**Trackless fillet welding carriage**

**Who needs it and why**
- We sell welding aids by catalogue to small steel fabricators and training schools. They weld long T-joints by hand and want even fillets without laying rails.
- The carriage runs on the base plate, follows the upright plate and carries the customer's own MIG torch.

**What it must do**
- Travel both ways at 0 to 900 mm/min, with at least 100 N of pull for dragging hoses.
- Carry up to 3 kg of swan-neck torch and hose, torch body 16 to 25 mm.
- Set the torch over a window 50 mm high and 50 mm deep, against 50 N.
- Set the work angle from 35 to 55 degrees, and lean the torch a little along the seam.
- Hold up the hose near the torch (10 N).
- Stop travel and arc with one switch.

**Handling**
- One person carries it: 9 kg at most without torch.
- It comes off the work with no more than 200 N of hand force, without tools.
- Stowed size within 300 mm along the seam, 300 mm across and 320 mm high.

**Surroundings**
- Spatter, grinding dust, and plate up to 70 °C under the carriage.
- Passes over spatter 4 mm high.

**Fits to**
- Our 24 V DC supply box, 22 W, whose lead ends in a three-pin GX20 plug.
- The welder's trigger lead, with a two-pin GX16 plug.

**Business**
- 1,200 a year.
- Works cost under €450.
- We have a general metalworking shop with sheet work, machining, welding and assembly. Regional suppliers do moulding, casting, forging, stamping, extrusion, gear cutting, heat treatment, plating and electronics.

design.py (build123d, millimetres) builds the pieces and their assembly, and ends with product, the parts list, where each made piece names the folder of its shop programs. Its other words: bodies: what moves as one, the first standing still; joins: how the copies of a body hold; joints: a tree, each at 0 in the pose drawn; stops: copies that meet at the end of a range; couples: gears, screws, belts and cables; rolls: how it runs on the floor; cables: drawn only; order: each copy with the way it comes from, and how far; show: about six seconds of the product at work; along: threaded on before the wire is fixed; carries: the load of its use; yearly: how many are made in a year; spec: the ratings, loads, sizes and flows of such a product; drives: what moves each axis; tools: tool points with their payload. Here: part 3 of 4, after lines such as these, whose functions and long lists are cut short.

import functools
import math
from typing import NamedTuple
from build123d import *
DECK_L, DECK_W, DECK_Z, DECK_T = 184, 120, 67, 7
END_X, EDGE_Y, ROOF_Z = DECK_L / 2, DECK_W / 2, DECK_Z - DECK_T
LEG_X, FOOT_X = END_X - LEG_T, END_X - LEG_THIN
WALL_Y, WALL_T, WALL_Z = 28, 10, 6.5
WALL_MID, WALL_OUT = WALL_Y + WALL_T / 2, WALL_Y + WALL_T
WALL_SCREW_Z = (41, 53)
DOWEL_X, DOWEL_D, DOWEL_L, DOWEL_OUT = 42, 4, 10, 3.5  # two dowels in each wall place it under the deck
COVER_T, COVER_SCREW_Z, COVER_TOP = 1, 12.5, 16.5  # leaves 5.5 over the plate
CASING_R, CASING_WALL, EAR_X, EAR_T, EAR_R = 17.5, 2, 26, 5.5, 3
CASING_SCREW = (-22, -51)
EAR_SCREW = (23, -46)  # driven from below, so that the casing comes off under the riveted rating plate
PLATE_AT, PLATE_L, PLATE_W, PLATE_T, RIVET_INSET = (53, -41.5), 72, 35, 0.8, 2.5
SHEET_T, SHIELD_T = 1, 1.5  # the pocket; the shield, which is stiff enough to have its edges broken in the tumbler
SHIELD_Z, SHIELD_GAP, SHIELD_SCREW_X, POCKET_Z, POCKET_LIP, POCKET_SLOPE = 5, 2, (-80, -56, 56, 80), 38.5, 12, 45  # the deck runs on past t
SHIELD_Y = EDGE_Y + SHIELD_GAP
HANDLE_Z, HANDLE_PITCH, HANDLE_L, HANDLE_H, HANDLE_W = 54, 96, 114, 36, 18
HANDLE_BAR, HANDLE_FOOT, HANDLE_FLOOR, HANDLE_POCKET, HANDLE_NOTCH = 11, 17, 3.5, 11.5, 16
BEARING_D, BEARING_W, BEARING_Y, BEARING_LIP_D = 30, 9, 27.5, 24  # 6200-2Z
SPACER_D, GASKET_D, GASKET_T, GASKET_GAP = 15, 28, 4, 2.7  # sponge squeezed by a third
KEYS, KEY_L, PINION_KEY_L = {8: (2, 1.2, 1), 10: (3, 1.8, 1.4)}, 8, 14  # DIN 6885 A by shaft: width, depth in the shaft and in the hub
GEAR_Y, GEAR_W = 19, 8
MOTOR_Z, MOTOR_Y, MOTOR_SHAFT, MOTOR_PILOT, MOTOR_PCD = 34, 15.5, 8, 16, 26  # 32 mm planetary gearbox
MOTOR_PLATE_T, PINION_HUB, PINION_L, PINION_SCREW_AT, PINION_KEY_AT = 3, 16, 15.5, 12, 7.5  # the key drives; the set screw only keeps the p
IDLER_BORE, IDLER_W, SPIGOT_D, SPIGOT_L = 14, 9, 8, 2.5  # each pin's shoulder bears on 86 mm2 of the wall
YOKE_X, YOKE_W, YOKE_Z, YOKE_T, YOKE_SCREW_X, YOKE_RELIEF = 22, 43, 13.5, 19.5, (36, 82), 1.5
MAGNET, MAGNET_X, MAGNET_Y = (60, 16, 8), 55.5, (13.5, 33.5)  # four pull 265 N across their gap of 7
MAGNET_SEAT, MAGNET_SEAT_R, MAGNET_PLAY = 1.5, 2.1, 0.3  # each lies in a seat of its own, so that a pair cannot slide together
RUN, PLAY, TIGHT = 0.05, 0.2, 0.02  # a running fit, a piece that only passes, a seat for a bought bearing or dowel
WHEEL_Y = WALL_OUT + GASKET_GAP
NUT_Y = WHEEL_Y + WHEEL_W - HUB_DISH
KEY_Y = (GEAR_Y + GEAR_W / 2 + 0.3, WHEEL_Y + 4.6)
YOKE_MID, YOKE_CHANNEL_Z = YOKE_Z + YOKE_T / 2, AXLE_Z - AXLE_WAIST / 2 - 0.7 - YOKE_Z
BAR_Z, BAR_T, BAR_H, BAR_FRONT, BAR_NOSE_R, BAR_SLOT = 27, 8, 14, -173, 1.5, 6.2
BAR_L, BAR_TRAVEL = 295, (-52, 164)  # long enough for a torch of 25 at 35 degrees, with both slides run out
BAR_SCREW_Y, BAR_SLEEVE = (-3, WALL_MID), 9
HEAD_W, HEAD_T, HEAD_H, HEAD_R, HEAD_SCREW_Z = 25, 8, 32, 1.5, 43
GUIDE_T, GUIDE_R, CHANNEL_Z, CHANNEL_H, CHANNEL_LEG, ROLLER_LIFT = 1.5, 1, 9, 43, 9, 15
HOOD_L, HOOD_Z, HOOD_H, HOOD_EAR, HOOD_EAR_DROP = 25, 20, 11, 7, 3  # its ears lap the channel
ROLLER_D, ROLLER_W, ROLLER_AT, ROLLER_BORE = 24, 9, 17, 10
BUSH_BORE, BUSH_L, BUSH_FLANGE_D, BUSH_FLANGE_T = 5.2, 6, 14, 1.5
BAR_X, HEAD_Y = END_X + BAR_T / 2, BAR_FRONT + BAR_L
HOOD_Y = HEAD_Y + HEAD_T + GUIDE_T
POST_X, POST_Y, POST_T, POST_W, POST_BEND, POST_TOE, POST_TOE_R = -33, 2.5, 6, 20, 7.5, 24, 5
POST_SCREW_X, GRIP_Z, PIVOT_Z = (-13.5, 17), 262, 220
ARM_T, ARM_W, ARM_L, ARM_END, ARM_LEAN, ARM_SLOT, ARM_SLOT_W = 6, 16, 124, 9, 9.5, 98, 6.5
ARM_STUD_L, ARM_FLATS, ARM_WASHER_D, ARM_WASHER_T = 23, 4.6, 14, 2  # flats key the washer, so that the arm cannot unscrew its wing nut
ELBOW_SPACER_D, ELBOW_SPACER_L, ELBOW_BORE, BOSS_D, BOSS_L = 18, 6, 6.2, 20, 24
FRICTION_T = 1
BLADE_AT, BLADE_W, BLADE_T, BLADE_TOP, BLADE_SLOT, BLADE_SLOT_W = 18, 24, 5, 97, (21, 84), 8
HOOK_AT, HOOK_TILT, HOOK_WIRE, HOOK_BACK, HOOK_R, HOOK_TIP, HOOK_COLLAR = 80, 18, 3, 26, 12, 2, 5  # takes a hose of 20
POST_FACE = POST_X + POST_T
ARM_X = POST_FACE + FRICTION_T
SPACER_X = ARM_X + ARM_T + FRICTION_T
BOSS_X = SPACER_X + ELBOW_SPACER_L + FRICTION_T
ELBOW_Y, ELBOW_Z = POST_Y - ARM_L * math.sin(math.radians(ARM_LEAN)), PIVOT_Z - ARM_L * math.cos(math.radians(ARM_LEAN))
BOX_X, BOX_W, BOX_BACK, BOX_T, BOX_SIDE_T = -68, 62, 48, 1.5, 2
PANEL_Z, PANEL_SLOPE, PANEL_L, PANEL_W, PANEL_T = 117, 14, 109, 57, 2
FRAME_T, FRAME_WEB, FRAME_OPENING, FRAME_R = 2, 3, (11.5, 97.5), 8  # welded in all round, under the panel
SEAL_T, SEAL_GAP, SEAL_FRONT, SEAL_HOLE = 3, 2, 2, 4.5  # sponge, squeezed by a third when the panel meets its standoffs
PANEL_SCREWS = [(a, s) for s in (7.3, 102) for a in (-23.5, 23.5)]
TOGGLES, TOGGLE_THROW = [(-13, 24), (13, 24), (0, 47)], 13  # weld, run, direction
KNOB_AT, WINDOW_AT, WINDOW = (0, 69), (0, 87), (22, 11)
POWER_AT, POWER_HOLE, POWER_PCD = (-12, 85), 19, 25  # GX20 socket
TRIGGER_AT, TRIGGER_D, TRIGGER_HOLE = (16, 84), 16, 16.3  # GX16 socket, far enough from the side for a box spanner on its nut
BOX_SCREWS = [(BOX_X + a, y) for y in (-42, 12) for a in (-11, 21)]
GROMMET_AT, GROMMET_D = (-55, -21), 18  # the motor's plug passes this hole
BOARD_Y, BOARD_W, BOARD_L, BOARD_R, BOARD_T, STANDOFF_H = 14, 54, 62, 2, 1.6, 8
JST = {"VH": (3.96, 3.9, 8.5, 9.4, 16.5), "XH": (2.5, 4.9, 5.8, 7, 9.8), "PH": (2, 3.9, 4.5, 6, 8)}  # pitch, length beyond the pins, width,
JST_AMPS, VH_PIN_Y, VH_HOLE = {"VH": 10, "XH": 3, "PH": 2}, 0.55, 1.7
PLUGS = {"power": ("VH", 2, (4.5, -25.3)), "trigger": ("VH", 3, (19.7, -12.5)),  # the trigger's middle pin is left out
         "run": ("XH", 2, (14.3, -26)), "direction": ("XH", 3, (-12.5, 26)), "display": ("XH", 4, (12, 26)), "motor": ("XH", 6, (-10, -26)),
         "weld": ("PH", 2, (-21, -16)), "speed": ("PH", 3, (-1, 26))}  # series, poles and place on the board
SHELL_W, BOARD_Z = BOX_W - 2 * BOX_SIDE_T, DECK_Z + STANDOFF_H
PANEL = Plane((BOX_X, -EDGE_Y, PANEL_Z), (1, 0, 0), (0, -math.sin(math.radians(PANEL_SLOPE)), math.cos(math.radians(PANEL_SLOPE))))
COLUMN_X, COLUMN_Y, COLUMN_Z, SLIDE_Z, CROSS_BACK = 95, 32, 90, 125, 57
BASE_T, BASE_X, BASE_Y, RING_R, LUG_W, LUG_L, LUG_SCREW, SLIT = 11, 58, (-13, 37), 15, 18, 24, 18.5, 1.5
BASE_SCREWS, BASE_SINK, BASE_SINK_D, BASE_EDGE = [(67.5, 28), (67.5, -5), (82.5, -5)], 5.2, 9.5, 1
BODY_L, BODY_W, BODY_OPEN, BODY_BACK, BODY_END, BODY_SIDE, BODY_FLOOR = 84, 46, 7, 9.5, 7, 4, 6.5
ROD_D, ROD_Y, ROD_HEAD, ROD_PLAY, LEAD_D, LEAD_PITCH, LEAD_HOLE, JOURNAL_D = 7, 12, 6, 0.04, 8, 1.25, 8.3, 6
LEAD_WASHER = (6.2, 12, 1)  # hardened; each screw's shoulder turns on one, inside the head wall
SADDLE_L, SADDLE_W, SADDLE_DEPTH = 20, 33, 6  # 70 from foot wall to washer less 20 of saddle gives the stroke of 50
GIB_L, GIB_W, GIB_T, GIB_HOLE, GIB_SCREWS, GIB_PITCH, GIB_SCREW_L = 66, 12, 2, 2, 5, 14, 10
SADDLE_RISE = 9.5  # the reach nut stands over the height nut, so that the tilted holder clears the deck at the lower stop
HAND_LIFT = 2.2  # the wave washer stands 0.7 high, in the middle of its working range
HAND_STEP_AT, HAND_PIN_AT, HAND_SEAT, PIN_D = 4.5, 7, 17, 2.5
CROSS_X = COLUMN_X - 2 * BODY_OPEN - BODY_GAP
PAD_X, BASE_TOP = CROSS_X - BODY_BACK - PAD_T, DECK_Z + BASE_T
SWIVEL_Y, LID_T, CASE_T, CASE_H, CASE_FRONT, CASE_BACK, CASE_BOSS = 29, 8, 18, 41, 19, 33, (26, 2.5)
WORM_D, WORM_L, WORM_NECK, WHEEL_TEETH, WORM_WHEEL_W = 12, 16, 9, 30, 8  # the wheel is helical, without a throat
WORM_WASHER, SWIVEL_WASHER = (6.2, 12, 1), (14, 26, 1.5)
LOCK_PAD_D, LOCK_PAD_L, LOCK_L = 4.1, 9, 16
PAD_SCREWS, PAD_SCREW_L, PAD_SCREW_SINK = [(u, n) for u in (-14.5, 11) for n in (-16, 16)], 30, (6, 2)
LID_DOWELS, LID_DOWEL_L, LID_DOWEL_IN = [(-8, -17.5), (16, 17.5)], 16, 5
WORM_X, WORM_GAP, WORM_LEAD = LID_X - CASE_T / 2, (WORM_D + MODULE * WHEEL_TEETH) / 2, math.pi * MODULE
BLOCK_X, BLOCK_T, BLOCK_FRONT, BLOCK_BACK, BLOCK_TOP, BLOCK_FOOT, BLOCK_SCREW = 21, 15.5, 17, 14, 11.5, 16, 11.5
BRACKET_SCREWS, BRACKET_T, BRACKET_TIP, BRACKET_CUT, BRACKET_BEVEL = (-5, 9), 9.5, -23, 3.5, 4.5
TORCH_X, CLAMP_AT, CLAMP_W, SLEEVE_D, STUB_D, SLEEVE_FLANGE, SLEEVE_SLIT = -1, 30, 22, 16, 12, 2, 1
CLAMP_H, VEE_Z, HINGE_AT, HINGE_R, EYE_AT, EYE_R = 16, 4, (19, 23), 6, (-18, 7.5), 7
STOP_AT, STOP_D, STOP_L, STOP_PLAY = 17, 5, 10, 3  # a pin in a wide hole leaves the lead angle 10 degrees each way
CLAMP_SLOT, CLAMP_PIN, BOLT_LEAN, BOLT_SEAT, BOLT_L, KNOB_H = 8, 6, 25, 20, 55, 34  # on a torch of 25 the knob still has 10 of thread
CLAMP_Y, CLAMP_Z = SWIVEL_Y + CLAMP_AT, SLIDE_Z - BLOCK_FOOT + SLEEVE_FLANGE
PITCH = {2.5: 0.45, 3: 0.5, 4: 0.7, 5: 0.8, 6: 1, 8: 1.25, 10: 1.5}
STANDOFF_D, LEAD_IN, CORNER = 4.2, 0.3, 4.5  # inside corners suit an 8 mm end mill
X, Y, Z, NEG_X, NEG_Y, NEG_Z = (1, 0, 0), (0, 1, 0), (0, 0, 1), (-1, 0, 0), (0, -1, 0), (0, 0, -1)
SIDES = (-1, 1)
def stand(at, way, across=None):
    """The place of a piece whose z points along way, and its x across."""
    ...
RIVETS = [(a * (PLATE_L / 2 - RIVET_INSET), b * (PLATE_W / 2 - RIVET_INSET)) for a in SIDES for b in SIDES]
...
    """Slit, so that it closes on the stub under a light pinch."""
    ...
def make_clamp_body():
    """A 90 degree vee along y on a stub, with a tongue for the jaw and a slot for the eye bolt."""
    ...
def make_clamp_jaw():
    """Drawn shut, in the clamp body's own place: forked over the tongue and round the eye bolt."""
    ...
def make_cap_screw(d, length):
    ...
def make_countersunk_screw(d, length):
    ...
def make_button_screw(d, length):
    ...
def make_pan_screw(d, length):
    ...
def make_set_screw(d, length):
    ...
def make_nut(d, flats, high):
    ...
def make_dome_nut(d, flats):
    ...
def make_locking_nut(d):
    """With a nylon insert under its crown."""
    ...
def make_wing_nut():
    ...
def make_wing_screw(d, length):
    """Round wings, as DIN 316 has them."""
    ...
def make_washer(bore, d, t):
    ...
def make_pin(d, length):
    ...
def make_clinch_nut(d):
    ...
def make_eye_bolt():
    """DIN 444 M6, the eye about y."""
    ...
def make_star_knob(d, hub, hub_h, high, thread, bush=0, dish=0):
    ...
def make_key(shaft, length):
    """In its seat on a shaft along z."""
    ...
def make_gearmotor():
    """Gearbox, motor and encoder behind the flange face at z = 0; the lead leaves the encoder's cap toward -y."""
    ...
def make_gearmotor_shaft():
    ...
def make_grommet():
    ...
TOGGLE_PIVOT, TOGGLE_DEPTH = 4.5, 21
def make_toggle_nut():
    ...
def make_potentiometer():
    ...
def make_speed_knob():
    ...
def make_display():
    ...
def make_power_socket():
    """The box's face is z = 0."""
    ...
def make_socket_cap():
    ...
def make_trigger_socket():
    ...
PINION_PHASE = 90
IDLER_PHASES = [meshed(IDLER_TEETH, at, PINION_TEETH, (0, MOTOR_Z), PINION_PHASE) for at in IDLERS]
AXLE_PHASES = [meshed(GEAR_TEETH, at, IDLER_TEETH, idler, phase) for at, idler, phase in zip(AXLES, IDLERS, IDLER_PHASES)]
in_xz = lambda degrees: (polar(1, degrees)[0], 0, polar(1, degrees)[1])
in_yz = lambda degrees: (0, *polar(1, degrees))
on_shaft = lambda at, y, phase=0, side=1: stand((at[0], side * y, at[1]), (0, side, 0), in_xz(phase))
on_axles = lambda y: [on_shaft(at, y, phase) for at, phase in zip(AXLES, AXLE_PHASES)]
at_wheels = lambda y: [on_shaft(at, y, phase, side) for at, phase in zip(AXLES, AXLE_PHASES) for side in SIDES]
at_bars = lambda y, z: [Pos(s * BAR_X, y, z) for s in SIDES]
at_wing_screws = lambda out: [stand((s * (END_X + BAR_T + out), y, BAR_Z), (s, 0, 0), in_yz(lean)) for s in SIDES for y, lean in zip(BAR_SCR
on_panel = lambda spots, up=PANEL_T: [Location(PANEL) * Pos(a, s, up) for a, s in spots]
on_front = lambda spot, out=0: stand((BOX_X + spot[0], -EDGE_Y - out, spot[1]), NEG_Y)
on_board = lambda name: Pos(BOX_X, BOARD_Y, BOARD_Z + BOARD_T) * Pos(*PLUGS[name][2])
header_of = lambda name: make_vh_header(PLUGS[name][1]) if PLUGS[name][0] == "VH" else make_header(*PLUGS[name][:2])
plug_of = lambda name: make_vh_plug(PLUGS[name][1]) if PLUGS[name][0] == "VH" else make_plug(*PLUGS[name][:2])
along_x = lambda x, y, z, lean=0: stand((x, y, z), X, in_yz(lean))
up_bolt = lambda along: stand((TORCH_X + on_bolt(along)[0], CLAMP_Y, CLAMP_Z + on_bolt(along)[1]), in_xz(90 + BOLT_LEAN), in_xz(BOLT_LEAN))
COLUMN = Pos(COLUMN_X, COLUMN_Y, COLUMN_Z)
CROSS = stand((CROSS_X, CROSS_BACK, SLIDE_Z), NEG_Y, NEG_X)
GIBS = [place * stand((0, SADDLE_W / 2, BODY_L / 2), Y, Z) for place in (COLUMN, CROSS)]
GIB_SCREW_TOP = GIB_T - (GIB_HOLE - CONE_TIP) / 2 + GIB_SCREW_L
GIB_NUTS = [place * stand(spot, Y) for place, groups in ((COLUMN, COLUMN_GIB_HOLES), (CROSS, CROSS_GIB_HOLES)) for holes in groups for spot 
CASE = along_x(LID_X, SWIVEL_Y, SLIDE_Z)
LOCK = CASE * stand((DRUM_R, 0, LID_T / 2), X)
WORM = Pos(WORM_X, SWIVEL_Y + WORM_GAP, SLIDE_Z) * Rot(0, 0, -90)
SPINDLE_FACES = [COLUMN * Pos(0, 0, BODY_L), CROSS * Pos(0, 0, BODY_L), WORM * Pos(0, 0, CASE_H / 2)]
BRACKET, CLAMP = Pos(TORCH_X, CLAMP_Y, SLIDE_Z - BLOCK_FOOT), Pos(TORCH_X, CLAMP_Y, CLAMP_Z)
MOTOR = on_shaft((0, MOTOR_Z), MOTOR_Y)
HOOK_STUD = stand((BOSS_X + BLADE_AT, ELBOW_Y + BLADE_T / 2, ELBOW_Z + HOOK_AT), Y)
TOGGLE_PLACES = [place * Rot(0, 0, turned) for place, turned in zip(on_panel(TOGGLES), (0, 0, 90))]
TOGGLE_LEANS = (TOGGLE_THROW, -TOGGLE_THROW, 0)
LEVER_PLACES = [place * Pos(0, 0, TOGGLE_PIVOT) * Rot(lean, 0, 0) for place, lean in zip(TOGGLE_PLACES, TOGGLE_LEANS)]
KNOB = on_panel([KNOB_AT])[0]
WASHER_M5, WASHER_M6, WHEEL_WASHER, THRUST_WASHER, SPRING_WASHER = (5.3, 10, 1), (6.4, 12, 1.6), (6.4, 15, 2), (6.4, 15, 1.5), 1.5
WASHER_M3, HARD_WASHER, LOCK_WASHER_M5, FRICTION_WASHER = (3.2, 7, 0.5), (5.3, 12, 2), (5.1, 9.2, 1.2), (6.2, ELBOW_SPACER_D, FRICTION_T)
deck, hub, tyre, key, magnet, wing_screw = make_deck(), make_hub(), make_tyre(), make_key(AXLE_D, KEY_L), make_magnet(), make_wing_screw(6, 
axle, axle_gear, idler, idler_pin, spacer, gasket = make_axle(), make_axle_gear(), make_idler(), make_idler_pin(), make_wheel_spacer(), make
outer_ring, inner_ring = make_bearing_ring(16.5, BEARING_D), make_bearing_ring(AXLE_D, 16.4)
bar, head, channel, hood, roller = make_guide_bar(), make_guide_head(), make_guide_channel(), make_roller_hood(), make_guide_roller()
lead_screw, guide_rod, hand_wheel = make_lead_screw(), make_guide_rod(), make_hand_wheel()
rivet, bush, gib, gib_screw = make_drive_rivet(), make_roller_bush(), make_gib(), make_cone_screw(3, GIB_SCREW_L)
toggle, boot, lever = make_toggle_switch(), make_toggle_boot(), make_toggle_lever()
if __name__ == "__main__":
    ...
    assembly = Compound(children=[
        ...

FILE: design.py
        *[Pos(x, y, ROOF_Z + DOWEL_OUT - DOWEL_L) * make_pin(DOWEL_D, DOWEL_L) for x, y in DOWELS],  # Wall dowel
        *[stand((s * END_X, y * WALL_MID, z), (s, 0, 0)) * make_countersunk_screw(4, 16) for s in SIDES for y in SIDES for z in WALL_SCREW_Z],  # Wall screw
        stand((0, -WALL_OUT, MOTOR_Z), Y, NEG_X) * make_motor_casing(),  # Motor casing-1
        Pos(*CASING_SCREW, DECK_Z) * make_countersunk_screw(3, 12),  # Casing screw-1
        stand((*EAR_SCREW, ROOF_Z - EAR_T), NEG_Z) * make_cap_screw(3, 12),  # Ear screw-1
        Pos(0, 0, 0) * make_bottom_cover(),  # Bottom cover-1
        *[stand((s * (FOOT_X + COVER_T), y * WALL_MID, COVER_SCREW_Z), (s, 0, 0)) * make_pan_screw(3, 8) for s in SIDES for y in SIDES],  # Cover screw
        stand((0, SHIELD_Y + SHIELD_T, 0), NEG_Y) * make_heat_shield(),  # Heat shield-1
        Pos(0, SHIELD_Y, POCKET_Z) * Rot(0, 0, 180) * Rot(POCKET_SLOPE, 0, 0) * make_shield_pocket(),  # Shield pocket-1
        *[stand((x, SHIELD_Y + SHIELD_T, z), Y) * make_pan_screw(3, 8) for x, z in SHIELD_SCREWS],  # Shield screw
        Pos(*PLATE_AT, DECK_Z) * make_rating_plate(),  # Rating plate-1
        *[Pos(PLATE_AT[0] + a, PLATE_AT[1] + b, DECK_Z + PLATE_T) * rivet for a, b in RIVETS],  # Drive rivet
        along_x(END_X, 0, HANDLE_Z) * make_end_handle(),  # End handle-1
        *[along_x(END_X + HANDLE_FLOOR, s * HANDLE_PITCH / 2, HANDLE_Z) * make_washer(*WASHER_M5) for s in SIDES],  # Handle washer
        *[along_x(END_X + HANDLE_FLOOR + WASHER_M5[2], s * HANDLE_PITCH / 2, HANDLE_Z) * make_cap_screw(5, 14) for s in SIDES],  # Handle screw
        *[stand((LEG_X + RUN, s * HANDLE_PITCH / 2, HANDLE_Z), NEG_X) * make_clinch_nut(5) for s in SIDES],  # Handle nut
        MOTOR * make_gearmotor(),  # Gearmotor-1
        on_shaft((0, MOTOR_Z), MOTOR_Y, PINION_PHASE) * make_gearmotor_shaft(),  # Gearmotor shaft-1
        MOTOR * make_motor_plate(),  # Motor plate-1
        *[MOTOR * Pos(x, y, MOTOR_PLATE_T) * make_countersunk_screw(3, 8) for x, y in MOTOR_SCREWS],  # Motor screw
        on_shaft((0, MOTOR_Z), GEAR_Y + PINION_KEY_AT, PINION_PHASE) * make_key(MOTOR_SHAFT, PINION_KEY_L),  # Pinion key-1

        on_shaft((0, MOTOR_Z), GEAR_Y, PINION_PHASE) * make_pinion(),  # Pinion-1
        on_shaft((0, MOTOR_Z), GEAR_Y, PINION_PHASE) * stand((-PINION_HUB / 2, 0, PINION_SCREW_AT), NEG_X) * make_set_screw(4, 4),  # Pinion screw-1
        *[on_shaft(at, WALL_Y - IDLER_PIN_L) * idler_pin for at in IDLERS],  # Idler pin
        *[on_shaft(at, WALL_Y - (IDLER_PIN_L + IDLER_W) / 2, phase) * idler for at, phase in zip(IDLERS, IDLER_PHASES)],  # Idler gear
        *[stand((x, MOTOR_Y, z), NEG_Y) * make_washer(*HARD_WASHER) for x, z in IDLERS],  # Idler washer
        *[stand((x, MOTOR_Y - HARD_WASHER[2], z), NEG_Y) * make_washer(*LOCK_WASHER_M5) for x, z in IDLERS],  # Idler lock washer
        *[stand((x, MOTOR_Y - HARD_WASHER[2] - LOCK_WASHER_M5[2], z), NEG_Y) * make_cap_screw(5, 25) for x, z in IDLERS],  # Idler screw
        *[place * axle for place in on_axles(0)],  # Axle
        *[place * key for place in on_axles(KEY_Y[0])],  # Gear key
        *[place * axle_gear for place in on_axles(GEAR_Y)],  # Axle gear
        *[place * outer_ring for place in at_wheels(BEARING_Y)],  # Bearing outer ring
        *[place * inner_ring for place in at_wheels(BEARING_Y)],  # Bearing inner ring
        *[place * spacer for place in at_wheels(BEARING_Y + BEARING_W)],  # Wheel spacer
        *[place * gasket for place in at_wheels(WHEEL_Y - GASKET_T)],  # Axle gasket
        *[place * key for place in at_wheels(KEY_Y[1])],  # Wheel key
        *[place * hub for place in at_wheels(WHEEL_Y)],  # Hub
        *[place * tyre for place in at_wheels(WHEEL_Y)],  # Tyre
        *[place * make_washer(*WHEEL_WASHER) for place in at_wheels(NUT_Y)],  # Wheel washer
        *[place * make_locking_nut(6) for place in at_wheels(NUT_Y + WHEEL_WASHER[2])],  # Wheel nut
        Pos(0, -WALL_Y, YOKE_Z) * make_left_yoke(),  # Left magnet yoke-1
        Pos(0, -WALL_Y, YOKE_Z) * make_right_yoke(),  # Right magnet yoke-1
        *[Pos(s * MAGNET_X, y - WALL_Y, YOKE_Z + MAGNET_SEAT) * magnet for s in SIDES for y in MAGNET_Y],  # Magnet
        *[stand((s * x, -WALL_OUT, YOKE_MID), NEG_Y) * make_countersunk_screw(5, 20) for s in SIDES for x in YOKE_SCREW_X],  # Yoke screw
        *[along_x(s * BAR_X, BAR_FRONT, BAR_Z) * bar for s in SIDES],  # Guide bar
        *[place * head for place in at_bars(HEAD_Y, HEAD_FOOT)],  # Guide head
        *[place * make_washer(*WASHER_M6) for place in at_wing_screws(0)],  # Guide washer
        *[place * make_washer(6.2, 9, BAR_SLEEVE) for place in at_wing_screws(WASHER_M6[2])],  # Distance sleeve
        *[place * wing_screw for place in at_wing_screws(WASHER_M6[2] + BAR_SLEEVE)],  # Wing screw
        *[place * channel for place in at_bars(HEAD_Y + HEAD_T, CHANNEL_Z)],  # Guide channel
        *[place * hood for place in at_bars(HOOD_Y, HOOD_Z)],  # Roller hood
        *[stand((s * BAR_X, HOOD_Y, HEAD_SCREW_Z), Y) * make_washer(*WASHER_M5) for s in SIDES],  # Channel washer
        *[stand((s * BAR_X, HOOD_Y + WASHER_M5[2], HEAD_SCREW_Z), Y) * make_cap_screw(5, 10) for s in SIDES],  # Channel screw
        *[place * roller for place in at_bars(HOOD_Y + ROLLER_AT, HOOD_Z - GUIDE_T - ROLLER_W - PLAY)],  # Guide roller
        *[place * bush for place in at_bars(HOOD_Y + ROLLER_AT, BUSH_Z)],  # Roller bush
        *[place * Rot(180, 0, 0) * make_button_screw(5, 18) for place in at_bars(HOOD_Y + ROLLER_AT, BUSH_Z - BUSH_FLANGE_T)],  # Roller screw
        *[place * make_washer(*WASHER_M5) for place in at_bars(HOOD_Y + ROLLER_AT, HOOD_Z)],  # Roller washer
        *[place * make_locking_nut(5) for place in at_bars(HOOD_Y + ROLLER_AT, HOOD_Z + WASHER_M5[2])],  # Roller nut
        Pos(POST_X, POST_Y, DECK_Z) * make_post(),  # Post-1
        *[Pos(x, POST_Y, DECK_Z + POST_T) * make_washer(6.1, 11.8, SPRING_WASHER) for x in POST_SCREW_X],  # Post washer
        *[Pos(x, POST_Y, DECK_Z + POST_T + SPRING_WASHER) * make_cap_screw(6, 14) for x in POST_SCREW_X],  # Post screw
        along_x(POST_FACE, POST_Y, GRIP_Z) * make_grip(),  # Grip-1
        along_x(POST_FACE, POST_Y, GRIP_Z) * make_grip_stud(),  # Grip stud-1
        stand((POST_X, POST_Y, GRIP_Z), NEG_X) * make_washer(10.2, 17.5, 2.2),  # Grip washer-1
        stand((POST_X - 2.2, POST_Y, GRIP_Z), NEG_X) * make_dome_nut(10, 16),  # Grip nut-1
        along_x(POST_X, POST_Y, PIVOT_Z) * make_arm_stud(),  # Arm stud-1
        *[along_x(*at) * make_washer(*FRICTION_WASHER) for at in ((POST_FACE, POST_Y, PIVOT_Z), *[(x - FRICTION_T, ELBOW_Y, ELBOW_Z) for x in (SPACER_X, BOSS_X)])],  # Friction washer
        along_x(ARM_X, POST_Y, PIVOT_Z, -90 - ARM_LEAN) * make_cable_arm(),  # Cable arm-1
        along_x(ARM_X + ARM_T, POST_Y, PIVOT_Z) * make_arm_washer(),  # Arm washer-1
        along_x(ARM_X + ARM_T + ARM_WASHER_T, POST_Y, PIVOT_Z, 80) * make_wing_nut(),  # Arm wing nut-1
        stand((ARM_X, ELBOW_Y, ELBOW_Z), NEG_X) * make_button_screw(6, 50),  # Elbow screw-1
        along_x(SPACER_X, ELBOW_Y, ELBOW_Z) * make_elbow_spacer(),  # Elbow spacer-1
        stand((BOSS_X, ELBOW_Y, ELBOW_Z), NEG_Y) * make_hook_arm(),  # Hook arm-1
        along_x(BOSS_X + BOSS_L, ELBOW_Y, ELBOW_Z) * make_washer(*WASHER_M6),  # Elbow washer-1
        along_x(BOSS_X + BOSS_L + WASHER_M6[2], ELBOW_Y, ELBOW_Z, 55) * make_wing_nut(),  # Elbow wing nut-1
        HOOK_STUD * make_hook_stud(),  # Hook stud-1
        HOOK_STUD * Pos(0, 0, HOOK_COLLAR + HOOK_WIRE / 2) * Rot(0, 0, -HOOK_TILT) * Rot(90, 0, 0) * make_hook(),  # Hook-1
        HOOK_STUD * stand((0, 0, -BLADE_T), NEG_Z) * Rot(0, 0, 8) * make_star_knob(32, 14, 10, 18, 14, dish=0.6),  # Hook knob-1
        Pos(BOX_X, 0, 0) * make_box_shell(),  # Box shell-1
        along_x(BOX_X - BOX_W / 2, 0, 0) * make_box_outer_side(),  # Box outer side-1
        along_x(BOX_X + SHELL_W / 2, 0, 0) * make_box_inner_side(),  # Box inner side-1
        Location(PANEL) * Pos(0, 0, -SEAL_GAP - FRAME_T) * make_panel_frame(),  # Panel frame-1
        *[place * make_washer(3, STANDOFF_D, FRAME_T + SEAL_GAP) for place in on_panel(PANEL_SCREWS, -SEAL_GAP - FRAME_T)],  # Panel standoff
        *[Pos(BOX_X + a, y, DECK_Z) * make_washer(3, STANDOFF_D, STANDOFF_H) for a, y in STANDOFFS],  # Standoff
        *[Pos(x, y, DECK_Z + BOX_T) * make_button_screw(4, 8) for x, y in BOX_SCREWS],  # Box screw
        Pos(*GROMMET_AT, DECK_Z + BOX_T) * make_grommet(),  # Grommet-1
        on_front(POWER_AT) * make_power_socket(),  # Power socket-1
        *[on_front(spot, 2) * make_pan_screw(2.2, 6.5) for spot in POWER_SCREWS],  # Socket screw
        on_front(POWER_AT) * make_socket_cap(),  # Socket cap-1
        on_front(TRIGGER_AT) * make_trigger_socket(),  # Trigger socket-1
        on_front(TRIGGER_AT, -BOX_T) * Rot(180, 0, 30) * make_nut(TRIGGER_D, 19, 3),  # Socket nut-1
        Pos(BOX_X, BOARD_Y, BOARD_Z) * make_control_board(),  # Control board-1
        *[Pos(BOX_X + a, y, BOARD_Z + BOARD_T) * make_pan_screw(3, 6) for a, y in STANDOFFS],  # Board screw
        on_board("power") * header_of("power"),  # Power header-1
        on_board("trigger") * header_of("trigger"),  # Trigger header-1
        on_board("run") * header_of("run"),  # Two-pole header-1
        on_board("direction") * header_of("direction"),  # Three-pole header-1
        on_board("display") * header_of("display"),  # Display header-1
        on_board("motor") * header_of("motor"),  # Motor header-1
        on_board("weld") * header_of("weld"),  # Small two-pole header-1
        on_board("speed") * header_of("speed"),  # Small three-pole header-1
        on_board("power") * plug_of("power"),  # Power plug-1
        on_board("trigger") * plug_of("trigger"),  # Trigger plug-1
        on_board("run") * plug_of("run"),  # Two-pole plug-1
        on_board("direction") * plug_of("direction"),  # Three-pole plug-1
        on_board("display") * plug_of("display"),  # Display plug-1
        on_board("motor") * plug_of("motor"),  # Motor plug-1
        on_board("weld") * plug_of("weld"),  # Small two-pole plug-1
        on_board("speed") * plug_of("speed"),  # Small three-pole plug-1
        Location(PANEL) * Pos(0, 0, -SEAL_GAP) * make_panel_gasket(),  # Panel gasket-1
        Location(PANEL) * make_panel(),  # Panel-1
        *[place * make_washer(*WASHER_M3) for place in on_panel(PANEL_SCREWS)],  # Panel washer
        *[place * make_pan_screw(3, 6) for place in on_panel(PANEL_SCREWS, PANEL_T + WASHER_M3[2])],  # Panel screw
        *[place * toggle for place in TOGGLE_PLACES],  # Toggle switch
        *[place * make_toggle_nut() for place in TOGGLE_PLACES],  # Toggle nut
        *[place * boot for place in LEVER_PLACES],  # Toggle boot
        *[place * lever for place in LEVER_PLACES],  # Toggle lever
        KNOB * make_potentiometer(),  # Potentiometer-1
        KNOB * make_nut(7, 10, 2),  # Potentiometer nut-1
        KNOB * Pos(0, 0, -5) * make_pin(6, 16.5),  # Potentiometer shaft-1
        KNOB * Pos(0, 0, 0.5) * make_speed_knob(),  # Speed knob-1
        on_panel([WINDOW_AT])[0] * make_display(),  # Speed display-1
        Pos(COLUMN_X, COLUMN_Y, DECK_Z) * make_slide_base(),  # Slide base-1
        *[Pos(x, y, BASE_TOP - BASE_SINK) * make_cap_screw(5, 12) for x, y in BASE_SCREWS],  # Base screw
        along_x(COLUMN_X + LUG_W / 2, COLUMN_Y + LUG_SCREW, DECK_Z + BASE_T / 2) * make_cap_screw(5, 16),  # Base pinch screw-1
        COLUMN * make_column(),  # Column-1
        Pos(COLUMN_X - SADDLE_AXIS, COLUMN_Y, SLIDE_Z - SADDLE_RISE) * make_saddle(),  # Saddle-1
        CROSS * make_cross_body(),  # Cross body-1
        *[place * lead_screw for place in (COLUMN, CROSS)],  # Lead screw
        *[place * Pos(0, 0, BODY_L - BODY_END) * make_washer(*LEAD_WASHER) for place in (COLUMN, CROSS)],  # Lead screw washer
        *[place * Pos(0, y, 0) * Rot(0, 0, 20) * guide_rod for place in (COLUMN, CROSS) for y in RODS],  # Guide rod
        *[place * gib for place in GIBS],  # Gib
        *[place * Pos(along, 0, GIB_SCREW_TOP) * gib_screw for place in GIBS for along in GIB_SPOTS],  # Gib screw
        *[place * make_nut(3, 5.5, 2.4) for place in GIB_NUTS],  # Gib nut
        *[place * make_washer(*THRUST_WASHER) for place in SPINDLE_FACES],  # Thrust washer
        *[place * Pos(0, 0, THRUST_WASHER[2]) * make_washer(6.4, 12, 0.5) for place in SPINDLE_FACES],  # Wave washer
        *[place * Pos(0, 0, HAND_LIFT) * hand_wheel for place in SPINDLE_FACES],  # Hand wheel
        *[place * stand((-7, 0, HAND_LIFT + HAND_PIN_AT), X) * make_pin(PIN_D, 14) for place in SPINDLE_FACES],  # Spring pin
        CASE * make_worm_lid(),  # Worm lid-1
        CASE * make_worm_case(),  # Worm case-1
        *[CASE * Pos(u, n, -LID_DOWEL_IN) * make_pin(3, LID_DOWEL_L) for u, n in LID_DOWELS],  # Lid dowel
        *[CASE * stand((u, n, PAD_SCREW_SEAT), NEG_Z) * make_cap_screw(3, PAD_SCREW_L) for u, n in PAD_SCREWS],  # Pad screw
        WORM * make_worm(),  # Worm-1
        WORM * Pos(0, 0, WORM_SHOULDER) * make_washer(*WORM_WASHER),  # Worm washer-1
        along_x(WORM_X, SWIVEL_Y, SLIDE_Z) * make_worm_wheel(),  # Worm wheel-1
        CASE * Pos(0, 0, -CASE_POCKET) * make_washer(*SWIVEL_WASHER),  # Swivel washer-1
        LOCK * make_lock_pad(),  # Lock pad-1
        LOCK * Pos(0, 0, LOCK_PAD_L + LOCK_L) * make_wing_screw(5, LOCK_L),  # Lock screw-1
        along_x(BLOCK_X, SWIVEL_Y, SLIDE_Z) * make_swivel_block(),  # Swivel block-1
        Pos(BLOCK_X + BLOCK_T / 2, SWIVEL_Y - BLOCK_SCREW, SLIDE_Z + BLOCK_TOP) * make_cap_screw(6, 20),  # Block pinch screw-1
        BRACKET * make_torch_bracket(),  # Torch bracket-1
        *[BRACKET * stand((x, y, -BRACKET_T), NEG_Z) * make_washer(*WASHER_M5) for x, y, z in BRACKET_HOLES[0].spots],  # Bracket washer
        *[BRACKET * stand((x, y, -BRACKET_T - WASHER_M5[2]), NEG_Z) * make_cap_screw(5, 16) for x, y, z in BRACKET_HOLES[0].spots],  # Bracket screw
        BRACKET * stand(BRACKET_PINCH_HOLES[0].spots[0], NEG_Y) * make_washer(*HARD_WASHER),  # Lead pinch washer-1
        BRACKET * stand(BRACKET_PINCH_HOLES[0].spots[0], NEG_Y) * Pos(0, 0, HARD_WASHER[2]) * make_cap_screw(5, 25),  # Lead pinch screw-1
        BRACKET * Pos(STOP_AT, 0, -STOP_L / 2) * make_pin(STOP_D, STOP_L),  # Stop pin-1
        BRACKET * make_insulating_sleeve(),  # Insulating sleeve-1
        CLAMP * make_clamp_body(),  # Clamp body-1
        CLAMP * make_clamp_jaw(),  # Clamp jaw-1
        *[CLAMP * stand((x, -CLAMP_W / 2, z), Y) * make_pin(CLAMP_PIN, CLAMP_W) for x, z in (EYE_AT, HINGE_AT)],  # Clamp pin
        up_bolt(0) * make_eye_bolt(),  # Eye bolt-1
        up_bolt(BOLT_SEAT) * make_washer(6.4, 14, 1.5),  # Knob washer-1
        up_bolt(BOLT_SEAT + 1.5) * make_star_knob(33, 17, 24, KNOB_H, KNOB_H, 10),  # Clamp knob-1
    ])


def copies(name, *numbers):
    return [f"{name}-{n}" for n in numbers]


def first(name, count):
    return copies(name, *range(1, count + 1))


def made(name, material, finish, **more):
    return {name: {"folder": name.lower().replace(" ", "_"), "material": material, "finish": finish, **more}}


def bought(sold_as, *names, **more):
    return {name: {"bought": sold_as, **more} for name in names}


def thread(male, d, start, end, pitch=None):
    return {"male": male, "d": d, "pitch": pitch or PITCH[d], "from": list(start), "to": list(end)}


def on_z(male, d, z0, z1, pitch=None):
    return [thread(male, d, (0, 0, z0), (0, 0, z1), pitch)]


def tapped(*groups):
    return [thread(False, h.d, at, Vector(at) + Vector(h.way) * h.depth) for holes in groups for h in holes if h.kind == "tap" for at in h.spots]


def put(names, way=None, travel=30, **more):
    names = [names] if isinstance(names, str) else names
    return {"put": names, **({"from": list(way), "travel": travel} if way else {}), **more}


def group(name, *steps):
    return {"group": name, "steps": list(steps)}


def point(place, *local):
    return list((place * Pos(*local or (0, 0, 0))).position)


def way_of(place, *local):
    return list(Vector(point(place, *local)) - place.position)


def joint(name, kind, on, at, axis, **more):
    return {"name": name, "type": kind, "on": on, "moves": name, "at": list(at), "axis": list(axis), **more}


def lead(d, finish, *stations):
    return {"d": d, "finish": finish, "through": [["frame", list(at), list(way)] for at, way in stations]}


def into_plug(name):
    return (point(on_board(name), 0, 0, JST[PLUGS[name][0]][-1]), NEG_Z)


def from_panel(place, *local):
    return (point(place, *local), way_of(place, 0, 0, -1))


ALU, STEEL, FREE_STEEL, SHEET, BRASS = "aluminium 6061-T6", "mild steel S235", "free-cutting steel 11SMnPb30", "steel DC01", "brass C360"
SATIN, PLATED, YELLOW_ZINC, BLUE, BLACK = "aluminium", "zinc steel", "brass", "#2a2fa6 paint", "blackened steel"
GEARMOTOR = "DC gear motor 32 mm, 24 V 15 W 4200 rpm, 427:1 3 Nm, with Hall encoder"
TOGGLE, POTENTIOMETER = "toggle switch M12, on-off-on, 250 V 6 A, with sealing boot", "potentiometer 16 mm, 10 k linear"
ENDS = ("left", "right")
HEADERS = {"power": "Power", "trigger": "Trigger", "run": "Two-pole", "direction": "Three-pole", "display": "Display", "motor": "Motor", "weld": "Small two-pole", "speed": "Small three-pole"}
UP_PANEL = way_of(Location(PANEL), 0, 0, 1)
STROKE = BODY_L - 2 * BODY_END - SADDLE_L
LOWEST, FOREMOST = COLUMN_Z + BODY_END + SADDLE_L / 2 + SADDLE_RISE - SLIDE_Z, COLUMN_Y + SADDLE_L / 2 + BODY_END - CROSS_BACK
TURNS = 360 / LEAD_PITCH  # degrees of a hand wheel for one millimetre
HEIGHT, REACH = [LOWEST, LOWEST + STROKE], [FOREMOST, FOREMOST + STROKE]
UNLOCKED = {"angle lock": 180}
REACHED_OUT, SWUNG_OFF = {"reach wheel": TURNS * REACH[1]}, {"cable arm": 80, "column swivel": 90, "height wheel": TURNS * HEIGHT[1], **UNLOCKED}
# The torch is the customer's swan-neck one. It is clamped just ahead of its bend, so that its handle leaves under the raised cable arm, clear of wing nut and grip.
# Its wire meets the plate at ROOT_Y. The rollers hold the web from y 108.5 to 324.5; with both slides run out, a torch of 25 at 35 degrees needs 322.
AIM_ANGLE, AIM_REACH, AIM_HEIGHT, TORCH_D, TOE_IN = 45, 15, 10, 20, 3  # the leading arm is set shorter, so that the carriage steers into the web
TORCH_Z = VEE_Z + TORCH_D / math.sqrt(2)
ROOT_Y = SWIVEL_Y + AIM_REACH + (SLIDE_Z + AIM_HEIGHT) / math.tan(math.radians(AIM_ANGLE)) + (CLAMP_Z + TORCH_Z - SLIDE_Z) / math.sin(math.radians(AIM_ANGLE))
TILTED = {"cable arm": 80, **UNLOCKED, "angle wheel": AIM_ANGLE * WHEEL_TEETH}
DRAWN_BACK, LOWERED = {**TILTED, "reach wheel": TURNS * REACH[0]}, {**TILTED, "height wheel": TURNS * HEIGHT[0]}
WHEELS = [(k + 1, SIDES[k % 2], AXLE_PHASES[k // 2]) for k in range(4)]  # number, side and angle of its key
spindle = lambda n: copies("Hand wheel", n) + copies("Spring pin", n)


def spindle_steps(n):
    out, place = way_of(SPINDLE_FACES[n - 1], 0, 0, 1), SPINDLE_FACES[n - 1]
    return [put(f"Thrust washer-{n}", out, 20), put(f"Wave washer-{n}", out, 20), put(f"Hand wheel-{n}", out, 20), put(f"Spring pin-{n}", way_of(place, 1, 0, 0), 20)]


def gib_set(name, n):
    return copies(name, *range((n - 1) * GIB_SCREWS + 1, n * GIB_SCREWS + 1))


def gib_steps(n):
    return [put(gib_set(name, n), way_of(GIBS[n - 1], 0, 0, 1), 15) for name in ("Gib screw", "Gib nut")]


def axle_body(n):
    ends = (2 * n - 1, 2 * n)
    return [*[f"{name}-{n}" for name in ("Axle", "Gear key", "Axle gear")],
            *[c for name in ("Bearing inner ring", "Wheel spacer", "Axle gasket", "Wheel key", "Hub", "Tyre", "Wheel washer", "Wheel nut") for c in copies(name, *ends)]]


def guide_steps(n, s):
    out, screws = (s, 0, 0), (2 * n - 1, 2 * n)
    return [
        group(f"guide bar {n}", put(f"Guide bar-{n}"), put(f"Guide head-{n}", Y)),
        group(f"roller {n}", put(f"Roller screw-{n}"), put(f"Roller bush-{n}", Z), put(f"Guide roller-{n}", Z)),
        group(f"roller holder {n}", put(f"Guide channel-{n}"), put(f"Roller hood-{n}", Y), put(f"@roller {n}", NEG_Z), put(f"Roller washer-{n}", Z), put(f"Roller nut-{n}", Z)),
        *[group(f"wing screw {k}", put(f"Wing screw-{k}"), put(f"Distance sleeve-{k}", (-s, 0, 0), 35), put(f"Guide washer-{k}", (-s, 0, 0))) for k in screws],
        put(f"@guide bar {n}", out, 60), *[put(f"@wing screw {k}", out, 60) for k in screws],
        put(f"@roller holder {n}", Y), put(f"Channel washer-{n}", Y), put(f"Channel screw-{n}", Y),
    ]


product = {
    "name": "HK-8SS automatic fillet welding carriage",
    "yearly": 1200,
    "pieces": {
        **made("Deck", "aluminium 6063-T6", SATIN, threads=tapped(DECK_TOP_HOLES, DECK_SIDE_HOLES)),
        **made("Front wall", ALU, SATIN), **made("Back wall", ALU, SATIN), **made("Motor casing", ALU, SATIN),
        **made("Bottom cover", "stainless steel 304", "stainless steel"), **made("Rating plate", "stainless steel 304", "stainless steel"),
        **made("Heat shield", SHEET, YELLOW_ZINC), **made("Shield pocket", SHEET, YELLOW_ZINC),
        **made("End handle", "PA6-GF30", "#2b2c30 plastic"),
        **made("Motor plate", STEEL, PLATED), **made("Idler pin", FREE_STEEL, "steel"),
        **made("Pinion", BRASS, "brass"), **made("Idler gear", BRASS, "brass"), **made("Axle gear", BRASS, "brass"),
        **made("Axle", "steel C45", "blackened steel"), **made("Wheel spacer", FREE_STEEL, PLATED),
        **made("Axle gasket", "foam", "grey rubber"),  # silicone sponge
        **made("Hub", FREE_STEEL, "chrome"), **made("Tyre", "rubber EPDM", "black rubber"),
        **made("Left magnet yoke", STEEL, PLATED), **made("Right magnet yoke", STEEL, PLATED),

        **made("Guide bar", STEEL, PLATED), **made("Guide head", STEEL, PLATED),
        **made("Guide channel", SHEET, YELLOW_ZINC), **made("Roller hood", SHEET, YELLOW_ZINC), **made("Guide roller", BRASS, "brass"), **made("Roller bush", FREE_STEEL, PLATED),
        **made("Post", "structural steel S355", "chrome", threads=tapped(POST_HOLES)),  # pulled off its magnets by the grip, it carries 220 MPa at the stud
        **made("Grip", "bakelite", "#10141f plastic"), **made("Grip stud", FREE_STEEL, PLATED),
        **made("Arm stud", FREE_STEEL, PLATED, threads=on_z(True, 6, 0, ARM_STUD_L)), **made("Arm washer", "stainless steel 304", "stainless steel"),
        **made("Cable arm", STEEL, "chrome", threads=tapped(ARM_HOLES)), **made("Elbow spacer", FREE_STEEL, "chrome"), **made("Hook arm", "cast steel", PLATED),
        **made("Hook stud", STEEL, "chrome"), **made("Hook", STEEL, "chrome"),
        **made("Box shell", SHEET, BLUE), **made("Box outer side", SHEET, BLUE), **made("Box inner side", SHEET, BLUE),
        **made("Panel frame", SHEET, BLUE), **made("Panel gasket", "foam", "black rubber"),  # closed-cell EPDM sponge
        **made("Panel", "aluminium 5052-H32", SATIN), **made("Control board", "FR4", "green"),
        **made("Slide base", STEEL, "dark grey paint"),
        **made("Column", ALU, SATIN), **made("Cross body", ALU, SATIN),
        **made("Saddle", BRASS, "brass", threads=tapped(SADDLE_HOLES)), **made("Gib", "spring steel", BLACK),
        **made("Lead screw", FREE_STEEL, BLACK, threads=on_z(True, LEAD_D, BODY_END, BODY_L - BODY_END)),
        **made("Guide rod", "stainless steel 303", "stainless steel"),
        **made("Hand wheel", "zinc", "chrome"),
        **made("Worm case", ALU, SATIN), **made("Worm lid", ALU, SATIN), **made("Worm", "steel C45", BLACK), **made("Worm wheel", "steel C45", BLACK), **made("Lock pad", BRASS, "brass"),
        **made("Swivel block", STEEL, "chrome"), **made("Torch bracket", "alloy steel 42CrMo4", BLACK), **made("Insulating sleeve", "phenolic laminate", "#8a4f2b plastic"),
        **made("Clamp body", "steel C45", BLACK), **made("Clamp jaw", "steel C45", BLACK),
        **bought(GEARMOTOR, "Gearmotor", finish="zinc steel", material="steel", grams=340, threads=[thread(False, 3, (x, y, 0), (x, y, -7)) for x, y in MOTOR_SCREWS]),
        **bought(GEARMOTOR, "Gearmotor shaft", finish="steel", material="steel", grams=12),
        **bought("BEARING 6200", "Bearing outer ring", "Bearing inner ring"),
        **bought("parallel key DIN 6885 A 3 x 3 x 8", "Gear key", "Wheel key", finish="steel", material="steel C45", grams=0.5),
        **bought("parallel key DIN 6885 A 2 x 2 x 14", "Pinion key", finish="steel", material="steel C45", grams=0.4),
        **bought("neodymium block magnet N42SH 60 x 16 x 8, to 150 C", "Magnet", finish="nickel", material="steel", grams=58),
        **bought("ISO10642 M3x8", "Motor screw"), **bought("ISO10642 M3x12", "Casing screw"), **bought("ISO4762 M3x12", "Ear screw"), **bought("ISO4762 M3x30", "Pad screw"),
        **bought("ISO10642 M4x16", "Wall screw", finish=PLATED), **bought("ISO10642 M5x20", "Yoke screw", finish=PLATED),
        **bought("ISO7045 M3x6", "Board screw", "Panel screw"), **bought("ISO7045 M3x8", "Cover screw", "Shield screw"), **bought("TAPPING 2.2x6.5", "Socket screw"),
        **bought("ISO7380 M4x8", "Box screw"), **bought("ISO7380 M5x18", "Roller screw", finish=PLATED), **bought("ISO7380 M6x50", "Elbow screw", finish=PLATED), **bought("ISO4026 M4x4", "Pinion screw"),
        **bought("ISO4762 M5x10", "Channel screw", finish=PLATED), **bought("ISO4762 M5x12", "Base screw", finish=PLATED), **bought("ISO4762 M5x16", "Bracket screw", "Base pinch screw", finish=PLATED),
        **bought("ISO4762 M5x14", "Handle screw", finish=PLATED), **bought("ISO4762 M5x25", "Lead pinch screw", finish=PLATED), **bought("ISO4762 M5x25", "Idler screw"),
        **bought("ISO4762 M6x14", "Post screw", finish=PLATED), **bought("ISO4762 M6x20", "Block pinch screw", finish=PLATED),
        **bought("ISO7040 M5", "Roller nut", finish=PLATED), **bought("ISO7040 M6", "Wheel nut", finish=PLATED), **bought("DIN1587 M10", "Grip nut"),
        **bought("DIN315 M6", "Arm wing nut"), **bought("DIN315 M6", "Elbow wing nut", finish=YELLOW_ZINC),
        **bought("ISO7089 M5", "Handle washer", "Channel washer", "Roller washer", "Bracket washer"), **bought("ISO7089 M3", "Panel washer"), **bought("ISO7089 M6", "Guide washer", "Elbow washer"),
        **bought("DIN137 M6", "Wave washer"), **bought("ISO4032 M3", "Gib nut"), **bought("CLINCH M5", "Handle nut"), **bought("STANDOFF M3x8", "Standoff"), **bought("STANDOFF M3x4", "Panel standoff"),
        **bought("ISO2338 3x16", "Lid dowel"), **bought("ISO2338 4x10", "Wall dowel"), **bought("ISO2338 6x22", "Clamp pin"),
        **bought("hardened washer 6.4 x 15 x 2", "Wheel washer", finish=PLATED, material="steel C45", grams=2.3),
        **bought("washer 6.4 x 15 x 1.5", "Thrust washer", finish=PLATED, material="steel", grams=1.7),
        **bought("washer 6.4 x 14 x 1.5", "Knob washer", finish=PLATED, material="steel", grams=1.4),
        **bought("hardened washer 5.3 x 12 x 2", "Idler washer", "Lead pinch washer", finish=PLATED, material="steel C45", grams=1.4),
        **bought("hardened and ground washer 6.2 x 12 x 1", "Lead screw washer", finish="steel", material="steel C45", grams=0.7),
        **bought("lock washer DIN 127 M5", "Idler lock washer", finish=PLATED, material="steel", grams=0.4),
        **bought("friction washer 6.2 x 18 x 1, moulded brake lining", "Friction washer", finish="#55504a plastic", material="phenolic laminate", grams=0.4),
        **bought("bronze thrust washer 6.2 x 12 x 1", "Worm washer", finish="bronze", material="phosphor bronze", grams=0.7),
        **bought("bronze thrust washer 14 x 26 x 1.5", "Swivel washer", finish="bronze", material="phosphor bronze", grams=5),
        **bought("cone point set screw ISO 4027 M3 x 10", "Gib screw", finish=BLACK, material="steel", grams=0.5, threads=on_z(True, 3, 0, 1 - GIB_SCREW_L)),
        **bought("wing screw DIN 316 M5 x 16", "Lock screw", finish=PLATED, material="steel", grams=8, threads=on_z(True, 5, 0, -LOCK_L)),
        **bought("lock washer DIN 127 M6", "Post washer", finish=PLATED, material="steel", grams=0.9),
        **bought("lock washer DIN 127 M10", "Grip washer", finish=PLATED, material="steel", grams=2.6),
        **bought("distance sleeve 6.2 x 9 x 9", "Distance sleeve", finish=PLATED, material="steel", grams=2.4),
        **bought("spring pin ISO 8752 2.5 x 14", "Spring pin", finish="steel", material="spring steel", grams=0.4),
        **bought("glass-epoxy dowel pin 5 x 10", "Stop pin", finish="#b9c48a plastic", material="FR4", grams=0.4),
        **bought("knurled hammer-drive rivet 2 x 5", "Drive rivet", finish="copper", material="steel", grams=0.2),
        **bought("wing screw DIN 316 M6 x 30", "Wing screw", finish=PLATED, material="steel", grams=13, threads=on_z(True, 6, 0, -30)),
        **bought("eye bolt DIN 444 LB M6 x 55", "Eye bolt", finish=PLATED, material="steel", grams=16, threads=on_z(True, 6, 12, BOLT_L)),
        **bought("star knob 32, M6, chromed zinc", "Hook knob", finish="chrome", material="zinc", grams=42, threads=on_z(False, 6, 0, 14)),
        **bought("star knob 33, bakelite, with protruding steel bush, M6 through", "Clamp knob", finish="black plastic", material="bakelite", grams=26, threads=on_z(False, 6, 0, KNOB_H)),
        **bought("slit cable grommet 4 x 18", "Grommet", finish="black rubber", material="rubber", grams=3),
        **bought("flange socket GX20, 3 pins, 250 V 10 A", "Power socket", finish="chrome", material="zinc", grams=28),
        **bought("rubber dust cap for GX20", "Socket cap", finish="#3a3a46 rubber", material="rubber", grams=3),
        **bought("panel socket GX16, 2 pins, 125 V 7 A", "Trigger socket", finish="chrome", inside="black plastic", material="zinc", grams=8, threads=on_z(True, TRIGGER_D, 0, -7, 1)),
        **bought("GX16 panel nut M16 x 1", "Socket nut", finish="nickel", material="brass C360", grams=2.6, threads=on_z(False, TRIGGER_D, 0, 3, 1)),
        **bought(TOGGLE, "Toggle switch", finish="black plastic", material="bakelite", grams=14, threads=on_z(True, 12, -PANEL_T, TOGGLE_PIVOT, 0.75)),
        **bought("toggle switch dress nut M12 x 0.75", "Toggle nut", finish="chrome", material=BRASS, grams=2.5, threads=on_z(False, 12, 0, TOGGLE_PIVOT, 0.75)),
        **bought("potentiometer nut M7 x 0.75", "Potentiometer nut", finish=PLATED, material="steel", grams=0.7, threads=on_z(False, 7, 0, 2, 0.75)),
        **bought(TOGGLE, "Toggle boot", finish="black rubber", material="rubber", grams=1), **bought(TOGGLE, "Toggle lever", finish="chrome", material="brass C360", grams=1.5),
        **bought(POTENTIOMETER, "Potentiometer", finish=PLATED, material="steel", grams=6, threads=on_z(True, 7, -PANEL_T, 3, 0.75)),
        **bought(POTENTIOMETER, "Potentiometer shaft", finish=SATIN, material=ALU, grams=1.3),
        **bought("push-on control knob 17 x 15 for a 6 mm splined shaft", "Speed knob", finish="black plastic", material="ABS", grams=2.5),
        **bought("LED display module, 3 digits, TM1637, 5 V 30 mA", "Speed display", finish="#7a1c2c plastic", material="PC", grams=6),
        **{f"{HEADERS[name]} {half}": {"bought": f"JST {series} {half}, {poles} poles, {JST_AMPS[series]} A", "finish": "white plastic", "material": "PA6", "grams": {"VH": 0.3, "XH": 0.15, "PH": 0.1}[series] * poles}
           for name, (series, poles, at) in PLUGS.items() if name != "trigger" for half in ("header", "plug")},
        **{f"Trigger {half}": {"bought": f"JST VH {half}, 2 poles 7.92 apart, 250 V 10 A", "finish": "white plastic", "material": "PA6", "grams": 0.8} for half in ("header", "plug")},
    },
    "bodies": {
        "frame": ["Deck-1"],
        "travel": axle_body(1), "second axle": axle_body(2),
        "left idler": ["Idler gear-1"], "right idler": ["Idler gear-2"], "motor": ["Gearmotor shaft-1", "Pinion key-1", "Pinion-1", "Pinion screw-1"],
        "column swivel": ["Column-1", *copies("Guide rod", 1, 2), "Gib-1", *gib_set("Gib screw", 1), *gib_set("Gib nut", 1), "Lead screw washer-1", "Thrust washer-1", "Wave washer-1"],
        "height wheel": ["Lead screw-1", *spindle(1)], "height": ["Saddle-1"],
        "reach": ["Cross body-1", *copies("Guide rod", 3, 4), "Gib-2", *gib_set("Gib screw", 2), *gib_set("Gib nut", 2), "Worm lid-1", "Worm case-1", *first("Lid dowel", 2), *first("Pad screw", 4),
                  "Lead screw washer-2", *copies("Thrust washer", 2, 3), *copies("Wave washer", 2, 3), "Worm washer-1", "Swivel washer-1", "Lock pad-1"],
        "reach wheel": ["Lead screw-2", *spindle(2)], "angle wheel": ["Worm-1", *spindle(3)], "angle lock": ["Lock screw-1"],
        "work angle": ["Worm wheel-1", "Swivel block-1", "Block pinch screw-1", "Torch bracket-1", *first("Bracket washer", 2), *first("Bracket screw", 2),
                       "Lead pinch washer-1", "Lead pinch screw-1", "Insulating sleeve-1", "Stop pin-1"],
        "lead angle": ["Clamp body-1", "Clamp pin-1"], "jaw": ["Clamp jaw-1", "Clamp pin-2"], "eye bolt": ["Eye bolt-1"],
        "clamp knob": ["Clamp knob-1", "Knob washer-1"],  # the washer lies loose under the knob
        **{f"{end} guide": [f"{name}-{n}" for name in ("Guide bar", "Guide head", "Channel washer", "Channel screw")] for n, end in enumerate(ENDS, 1)},
        **{f"{end} roller height": [f"{name}-{n}" for name in ("Guide channel", "Roller hood", "Roller bush", "Roller screw", "Roller washer", "Roller nut")] for n, end in enumerate(ENDS, 1)},
        **{f"{end} roller": [f"Guide roller-{n}"] for n, end in enumerate(ENDS, 1)},
        "cable arm": ["Friction washer-1"],
        "arm length": ["Cable arm-1", "Elbow screw-1", "Elbow spacer-1", *copies("Friction washer", 2, 3), "Elbow washer-1"], "elbow nut": ["Elbow wing nut-1"], "cable elbow": ["Hook arm-1"],
        "hook": ["Hook stud-1", "Hook-1", "Hook knob-1"],
        **{name: [f"Toggle boot-{n}", f"Toggle lever-{n}"] for n, name in enumerate(("weld toggle", "run toggle", "direction toggle"), 1)},
        "speed knob": ["Potentiometer shaft-1", "Speed knob-1"],
    },
    # Thread locker holds the motor, pinion, yoke, ear and pad screws, the arm's stud and the elbow screw.
    # Gears, lead screws, rods and gibs are greased, and the closed worm box is packed with MoS2 grease.
    "joins": [
        *[[f"Bearing outer ring-{n}", "Back wall-1", "press"] for n, side, phase in WHEELS if side > 0],
        *[[f"Tyre-{n}", f"Hub-{n}", "overmould"] for n, side, phase in WHEELS],
        *[[f"Magnet-{n}", "Left magnet yoke-1" if n < 3 else "Right magnet yoke-1", "glue"] for n in range(1, 5)],
        *[[c, "Deck-1", "press"] for c in first("Drive rivet", 4) + first("Handle nut", 2) + ["Grommet-1"]],
        *[[f"Wall dowel-{n}", "Front wall-1" if n < 3 else "Back wall-1", "press"] for n in range(1, 5)],
        *[[f"Guide rod-{n}", "Column-1" if n < 3 else "Cross body-1", "press"] for n in range(1, 5)],
        ["Shield pocket-1", "Heat shield-1", "weld"],  # spot welds through the lip
        *[[side, "Box shell-1", "weld"] for side in ("Box outer side-1", "Box inner side-1")],  # TIG corner seams
        *[["Panel frame-1", wall, "weld"] for wall in ("Box shell-1", "Box outer side-1", "Box inner side-1")],  # one tight seam, laser welded through the walls
        *[[f"Guide head-{n}", f"Guide bar-{n}", "weld"] for n in (1, 2)],  # TIG fillets
        *[[f"Roller hood-{n}", f"Guide channel-{n}", "weld"] for n in (1, 2)],  # round both ears and across the top
        ["Hook-1", "Hook stud-1", "weld"],
        ["Grip-1", "Grip stud-1", "overmould"],
        *[[c, "Box shell-1", "press"] for c in first("Standoff", 4)], *[[c, "Panel frame-1", "press"] for c in first("Panel standoff", 4)],
        *[[f"{name} header-1", "Control board-1", "solder"] for name in HEADERS.values()],
        *[[f"{name} plug-1", f"{name} header-1", "press"] for name in HEADERS.values()],  # they latch on a ramp
        ["Socket cap-1", "Power socket-1", "press"], ["Speed knob-1", "Potentiometer shaft-1", "press"], ["Speed display-1", "Panel-1", "glue"],
        *[[f"Spring pin-{n}", f"Hand wheel-{n}", "press"] for n in (1, 2, 3)],
        *[[c, "Worm case-1", "press"] for c in first("Lid dowel", 2)],
        ["Swivel block-1", "Worm wheel-1", "clamp"], ["Torch bracket-1", "Insulating sleeve-1", "clamp"], ["Stop pin-1", "Torch bracket-1", "press"],
        ["Clamp pin-1", "Clamp body-1", "press"], ["Clamp pin-2", "Clamp jaw-1", "press"],
    ],
    "joints": [
        *[joint(name, "hinge", "frame", (x, 0, z), Y) for name, (x, z) in zip(("travel", "second axle", "left idler", "right idler", "motor"), [*AXLES, *IDLERS, (0, MOTOR_Z)])],
        joint("column swivel", "hinge", "frame", (COLUMN_X, COLUMN_Y, DECK_Z + BASE_T / 2), NEG_Z, range=[0, 324], after={"cable arm": 80}, holds_by=["Slide base-1", "Column-1"]),
        # From 35 to 55 degrees the holder is clear all over the slides' window. Level, or at full lead, its knob meets the control box in the lowest, foremost corner.
        joint("height wheel", "hinge", "column swivel", point(SPINDLE_FACES[0]), NEG_Z, range=[TURNS * v for v in HEIGHT], after=DRAWN_BACK),
        joint("height", "slide", "column swivel", (COLUMN_X, COLUMN_Y, SLIDE_Z), Z, range=HEIGHT, after=DRAWN_BACK),
        joint("reach", "slide", "height", (CROSS_X, COLUMN_Y, SLIDE_Z), Y, range=REACH, after=LOWERED),
        joint("reach wheel", "hinge", "reach", point(SPINDLE_FACES[1]), Y, range=[TURNS * v for v in REACH], after=LOWERED),
        # The worm has no stop; it turns the holder right round once the column is swung off the deck.
        joint("angle wheel", "hinge", "reach", point(SPINDLE_FACES[2]), Z, after=SWUNG_OFF),
        joint("work angle", "hinge", "reach", (WORM_X, SWIVEL_Y, SLIDE_Z), NEG_X, after=SWUNG_OFF, holds_by=["Lock pad-1", "Worm wheel-1"]),
        joint("angle lock", "screw", "reach", point(LOCK, 0, 0, LOCK_PAD_L), Y, pitch=PITCH[5], range=[0, 360 * LOCK_L / PITCH[5]], comes_out=True),
        joint("lead angle", "hinge", "work angle", point(BRACKET), Z, range=[-10, 10], after=REACHED_OUT, holds_by=["Insulating sleeve-1", "Clamp body-1"]),
        joint("eye bolt", "hinge", "lead angle", point(up_bolt(0)), NEG_Y, range=[-40, 109], after={**REACHED_OUT, "clamp knob": 10080, "jaw": 35}, holds_by=["Knob washer-1", "Clamp jaw-1"]),
        joint("clamp knob", "screw", "eye bolt", point(up_bolt(BOLT_SEAT)), in_xz(90 + BOLT_LEAN), pitch=PITCH[6], range=[0, 360 * KNOB_H], comes_out=True),
        joint("jaw", "hinge", "lead angle", point(CLAMP, HINGE_AT[0], 0, HINGE_AT[1]), Y, range=[0, 92], after={**REACHED_OUT, "clamp knob": 1440, "eye bolt": 60}, holds_by=["Knob washer-1", "Clamp jaw-1"]),
        *[j for n, (end, s) in enumerate(zip(ENDS, SIDES), 1) for j in (
            joint(f"{end} guide", "slide", "frame", (s * BAR_X, BAR_SCREW_Y[1], BAR_Z), Y, range=list(BAR_TRAVEL), holds_by=[f"Guide washer-{2 * n}", f"Guide bar-{n}"]),
            joint(f"{end} roller height", "slide", f"{end} guide", (s * BAR_X, HOOD_Y, HEAD_SCREW_Z), Z, range=[0, ROLLER_LIFT], holds_by=[f"Channel washer-{n}", f"Guide channel-{n}"]),
            joint(f"{end} roller", "hinge", f"{end} roller height", (s * BAR_X, HOOD_Y + ROLLER_AT, HOOD_Z - ROLLER_W / 2), Z))],
        joint("cable arm", "hinge", "frame", (ARM_X, POST_Y, PIVOT_Z), NEG_X, range=[0, 111], holds_by=["Post-1", "Friction washer-1"]),
        joint("arm length", "slide", "cable arm", (ARM_X, POST_Y, PIVOT_Z), in_yz(90 - ARM_LEAN), range=[0, ARM_SLOT], after={"cable arm": 80, "cable elbow": 180}, holds_by=["Friction washer-1", "Cable arm-1"]),
        joint("elbow nut", "screw", "arm length", (BOSS_X + BOSS_L, ELBOW_Y, ELBOW_Z), X, pitch=PITCH[6], range=[0, 3960], after={"cable arm": 80}, comes_out=True),
        joint("cable elbow", "hinge", "arm length", (BOSS_X, ELBOW_Y, ELBOW_Z), X, after={"cable arm": 80, "elbow nut": 180}, holds_by=["Friction washer-3", "Hook arm-1"]),
        joint("hook", "slide", "cable elbow", point(HOOK_STUD), Z, range=[v - HOOK_AT for v in BLADE_SLOT], after={"cable arm": 80}, holds_by=["Hook knob-1", "Hook arm-1"]),
        *[joint(name, "hinge", "frame", point(place), way_of(place, 1, 0, 0), range=[-TOGGLE_THROW - lean, TOGGLE_THROW - lean])
          for name, place, lean in zip(("weld toggle", "run toggle", "direction toggle"), LEVER_PLACES, TOGGLE_LEANS)],
        joint("speed knob", "hinge", "frame", point(KNOB), UP_PANEL, range=[-150, 150]),
    ],
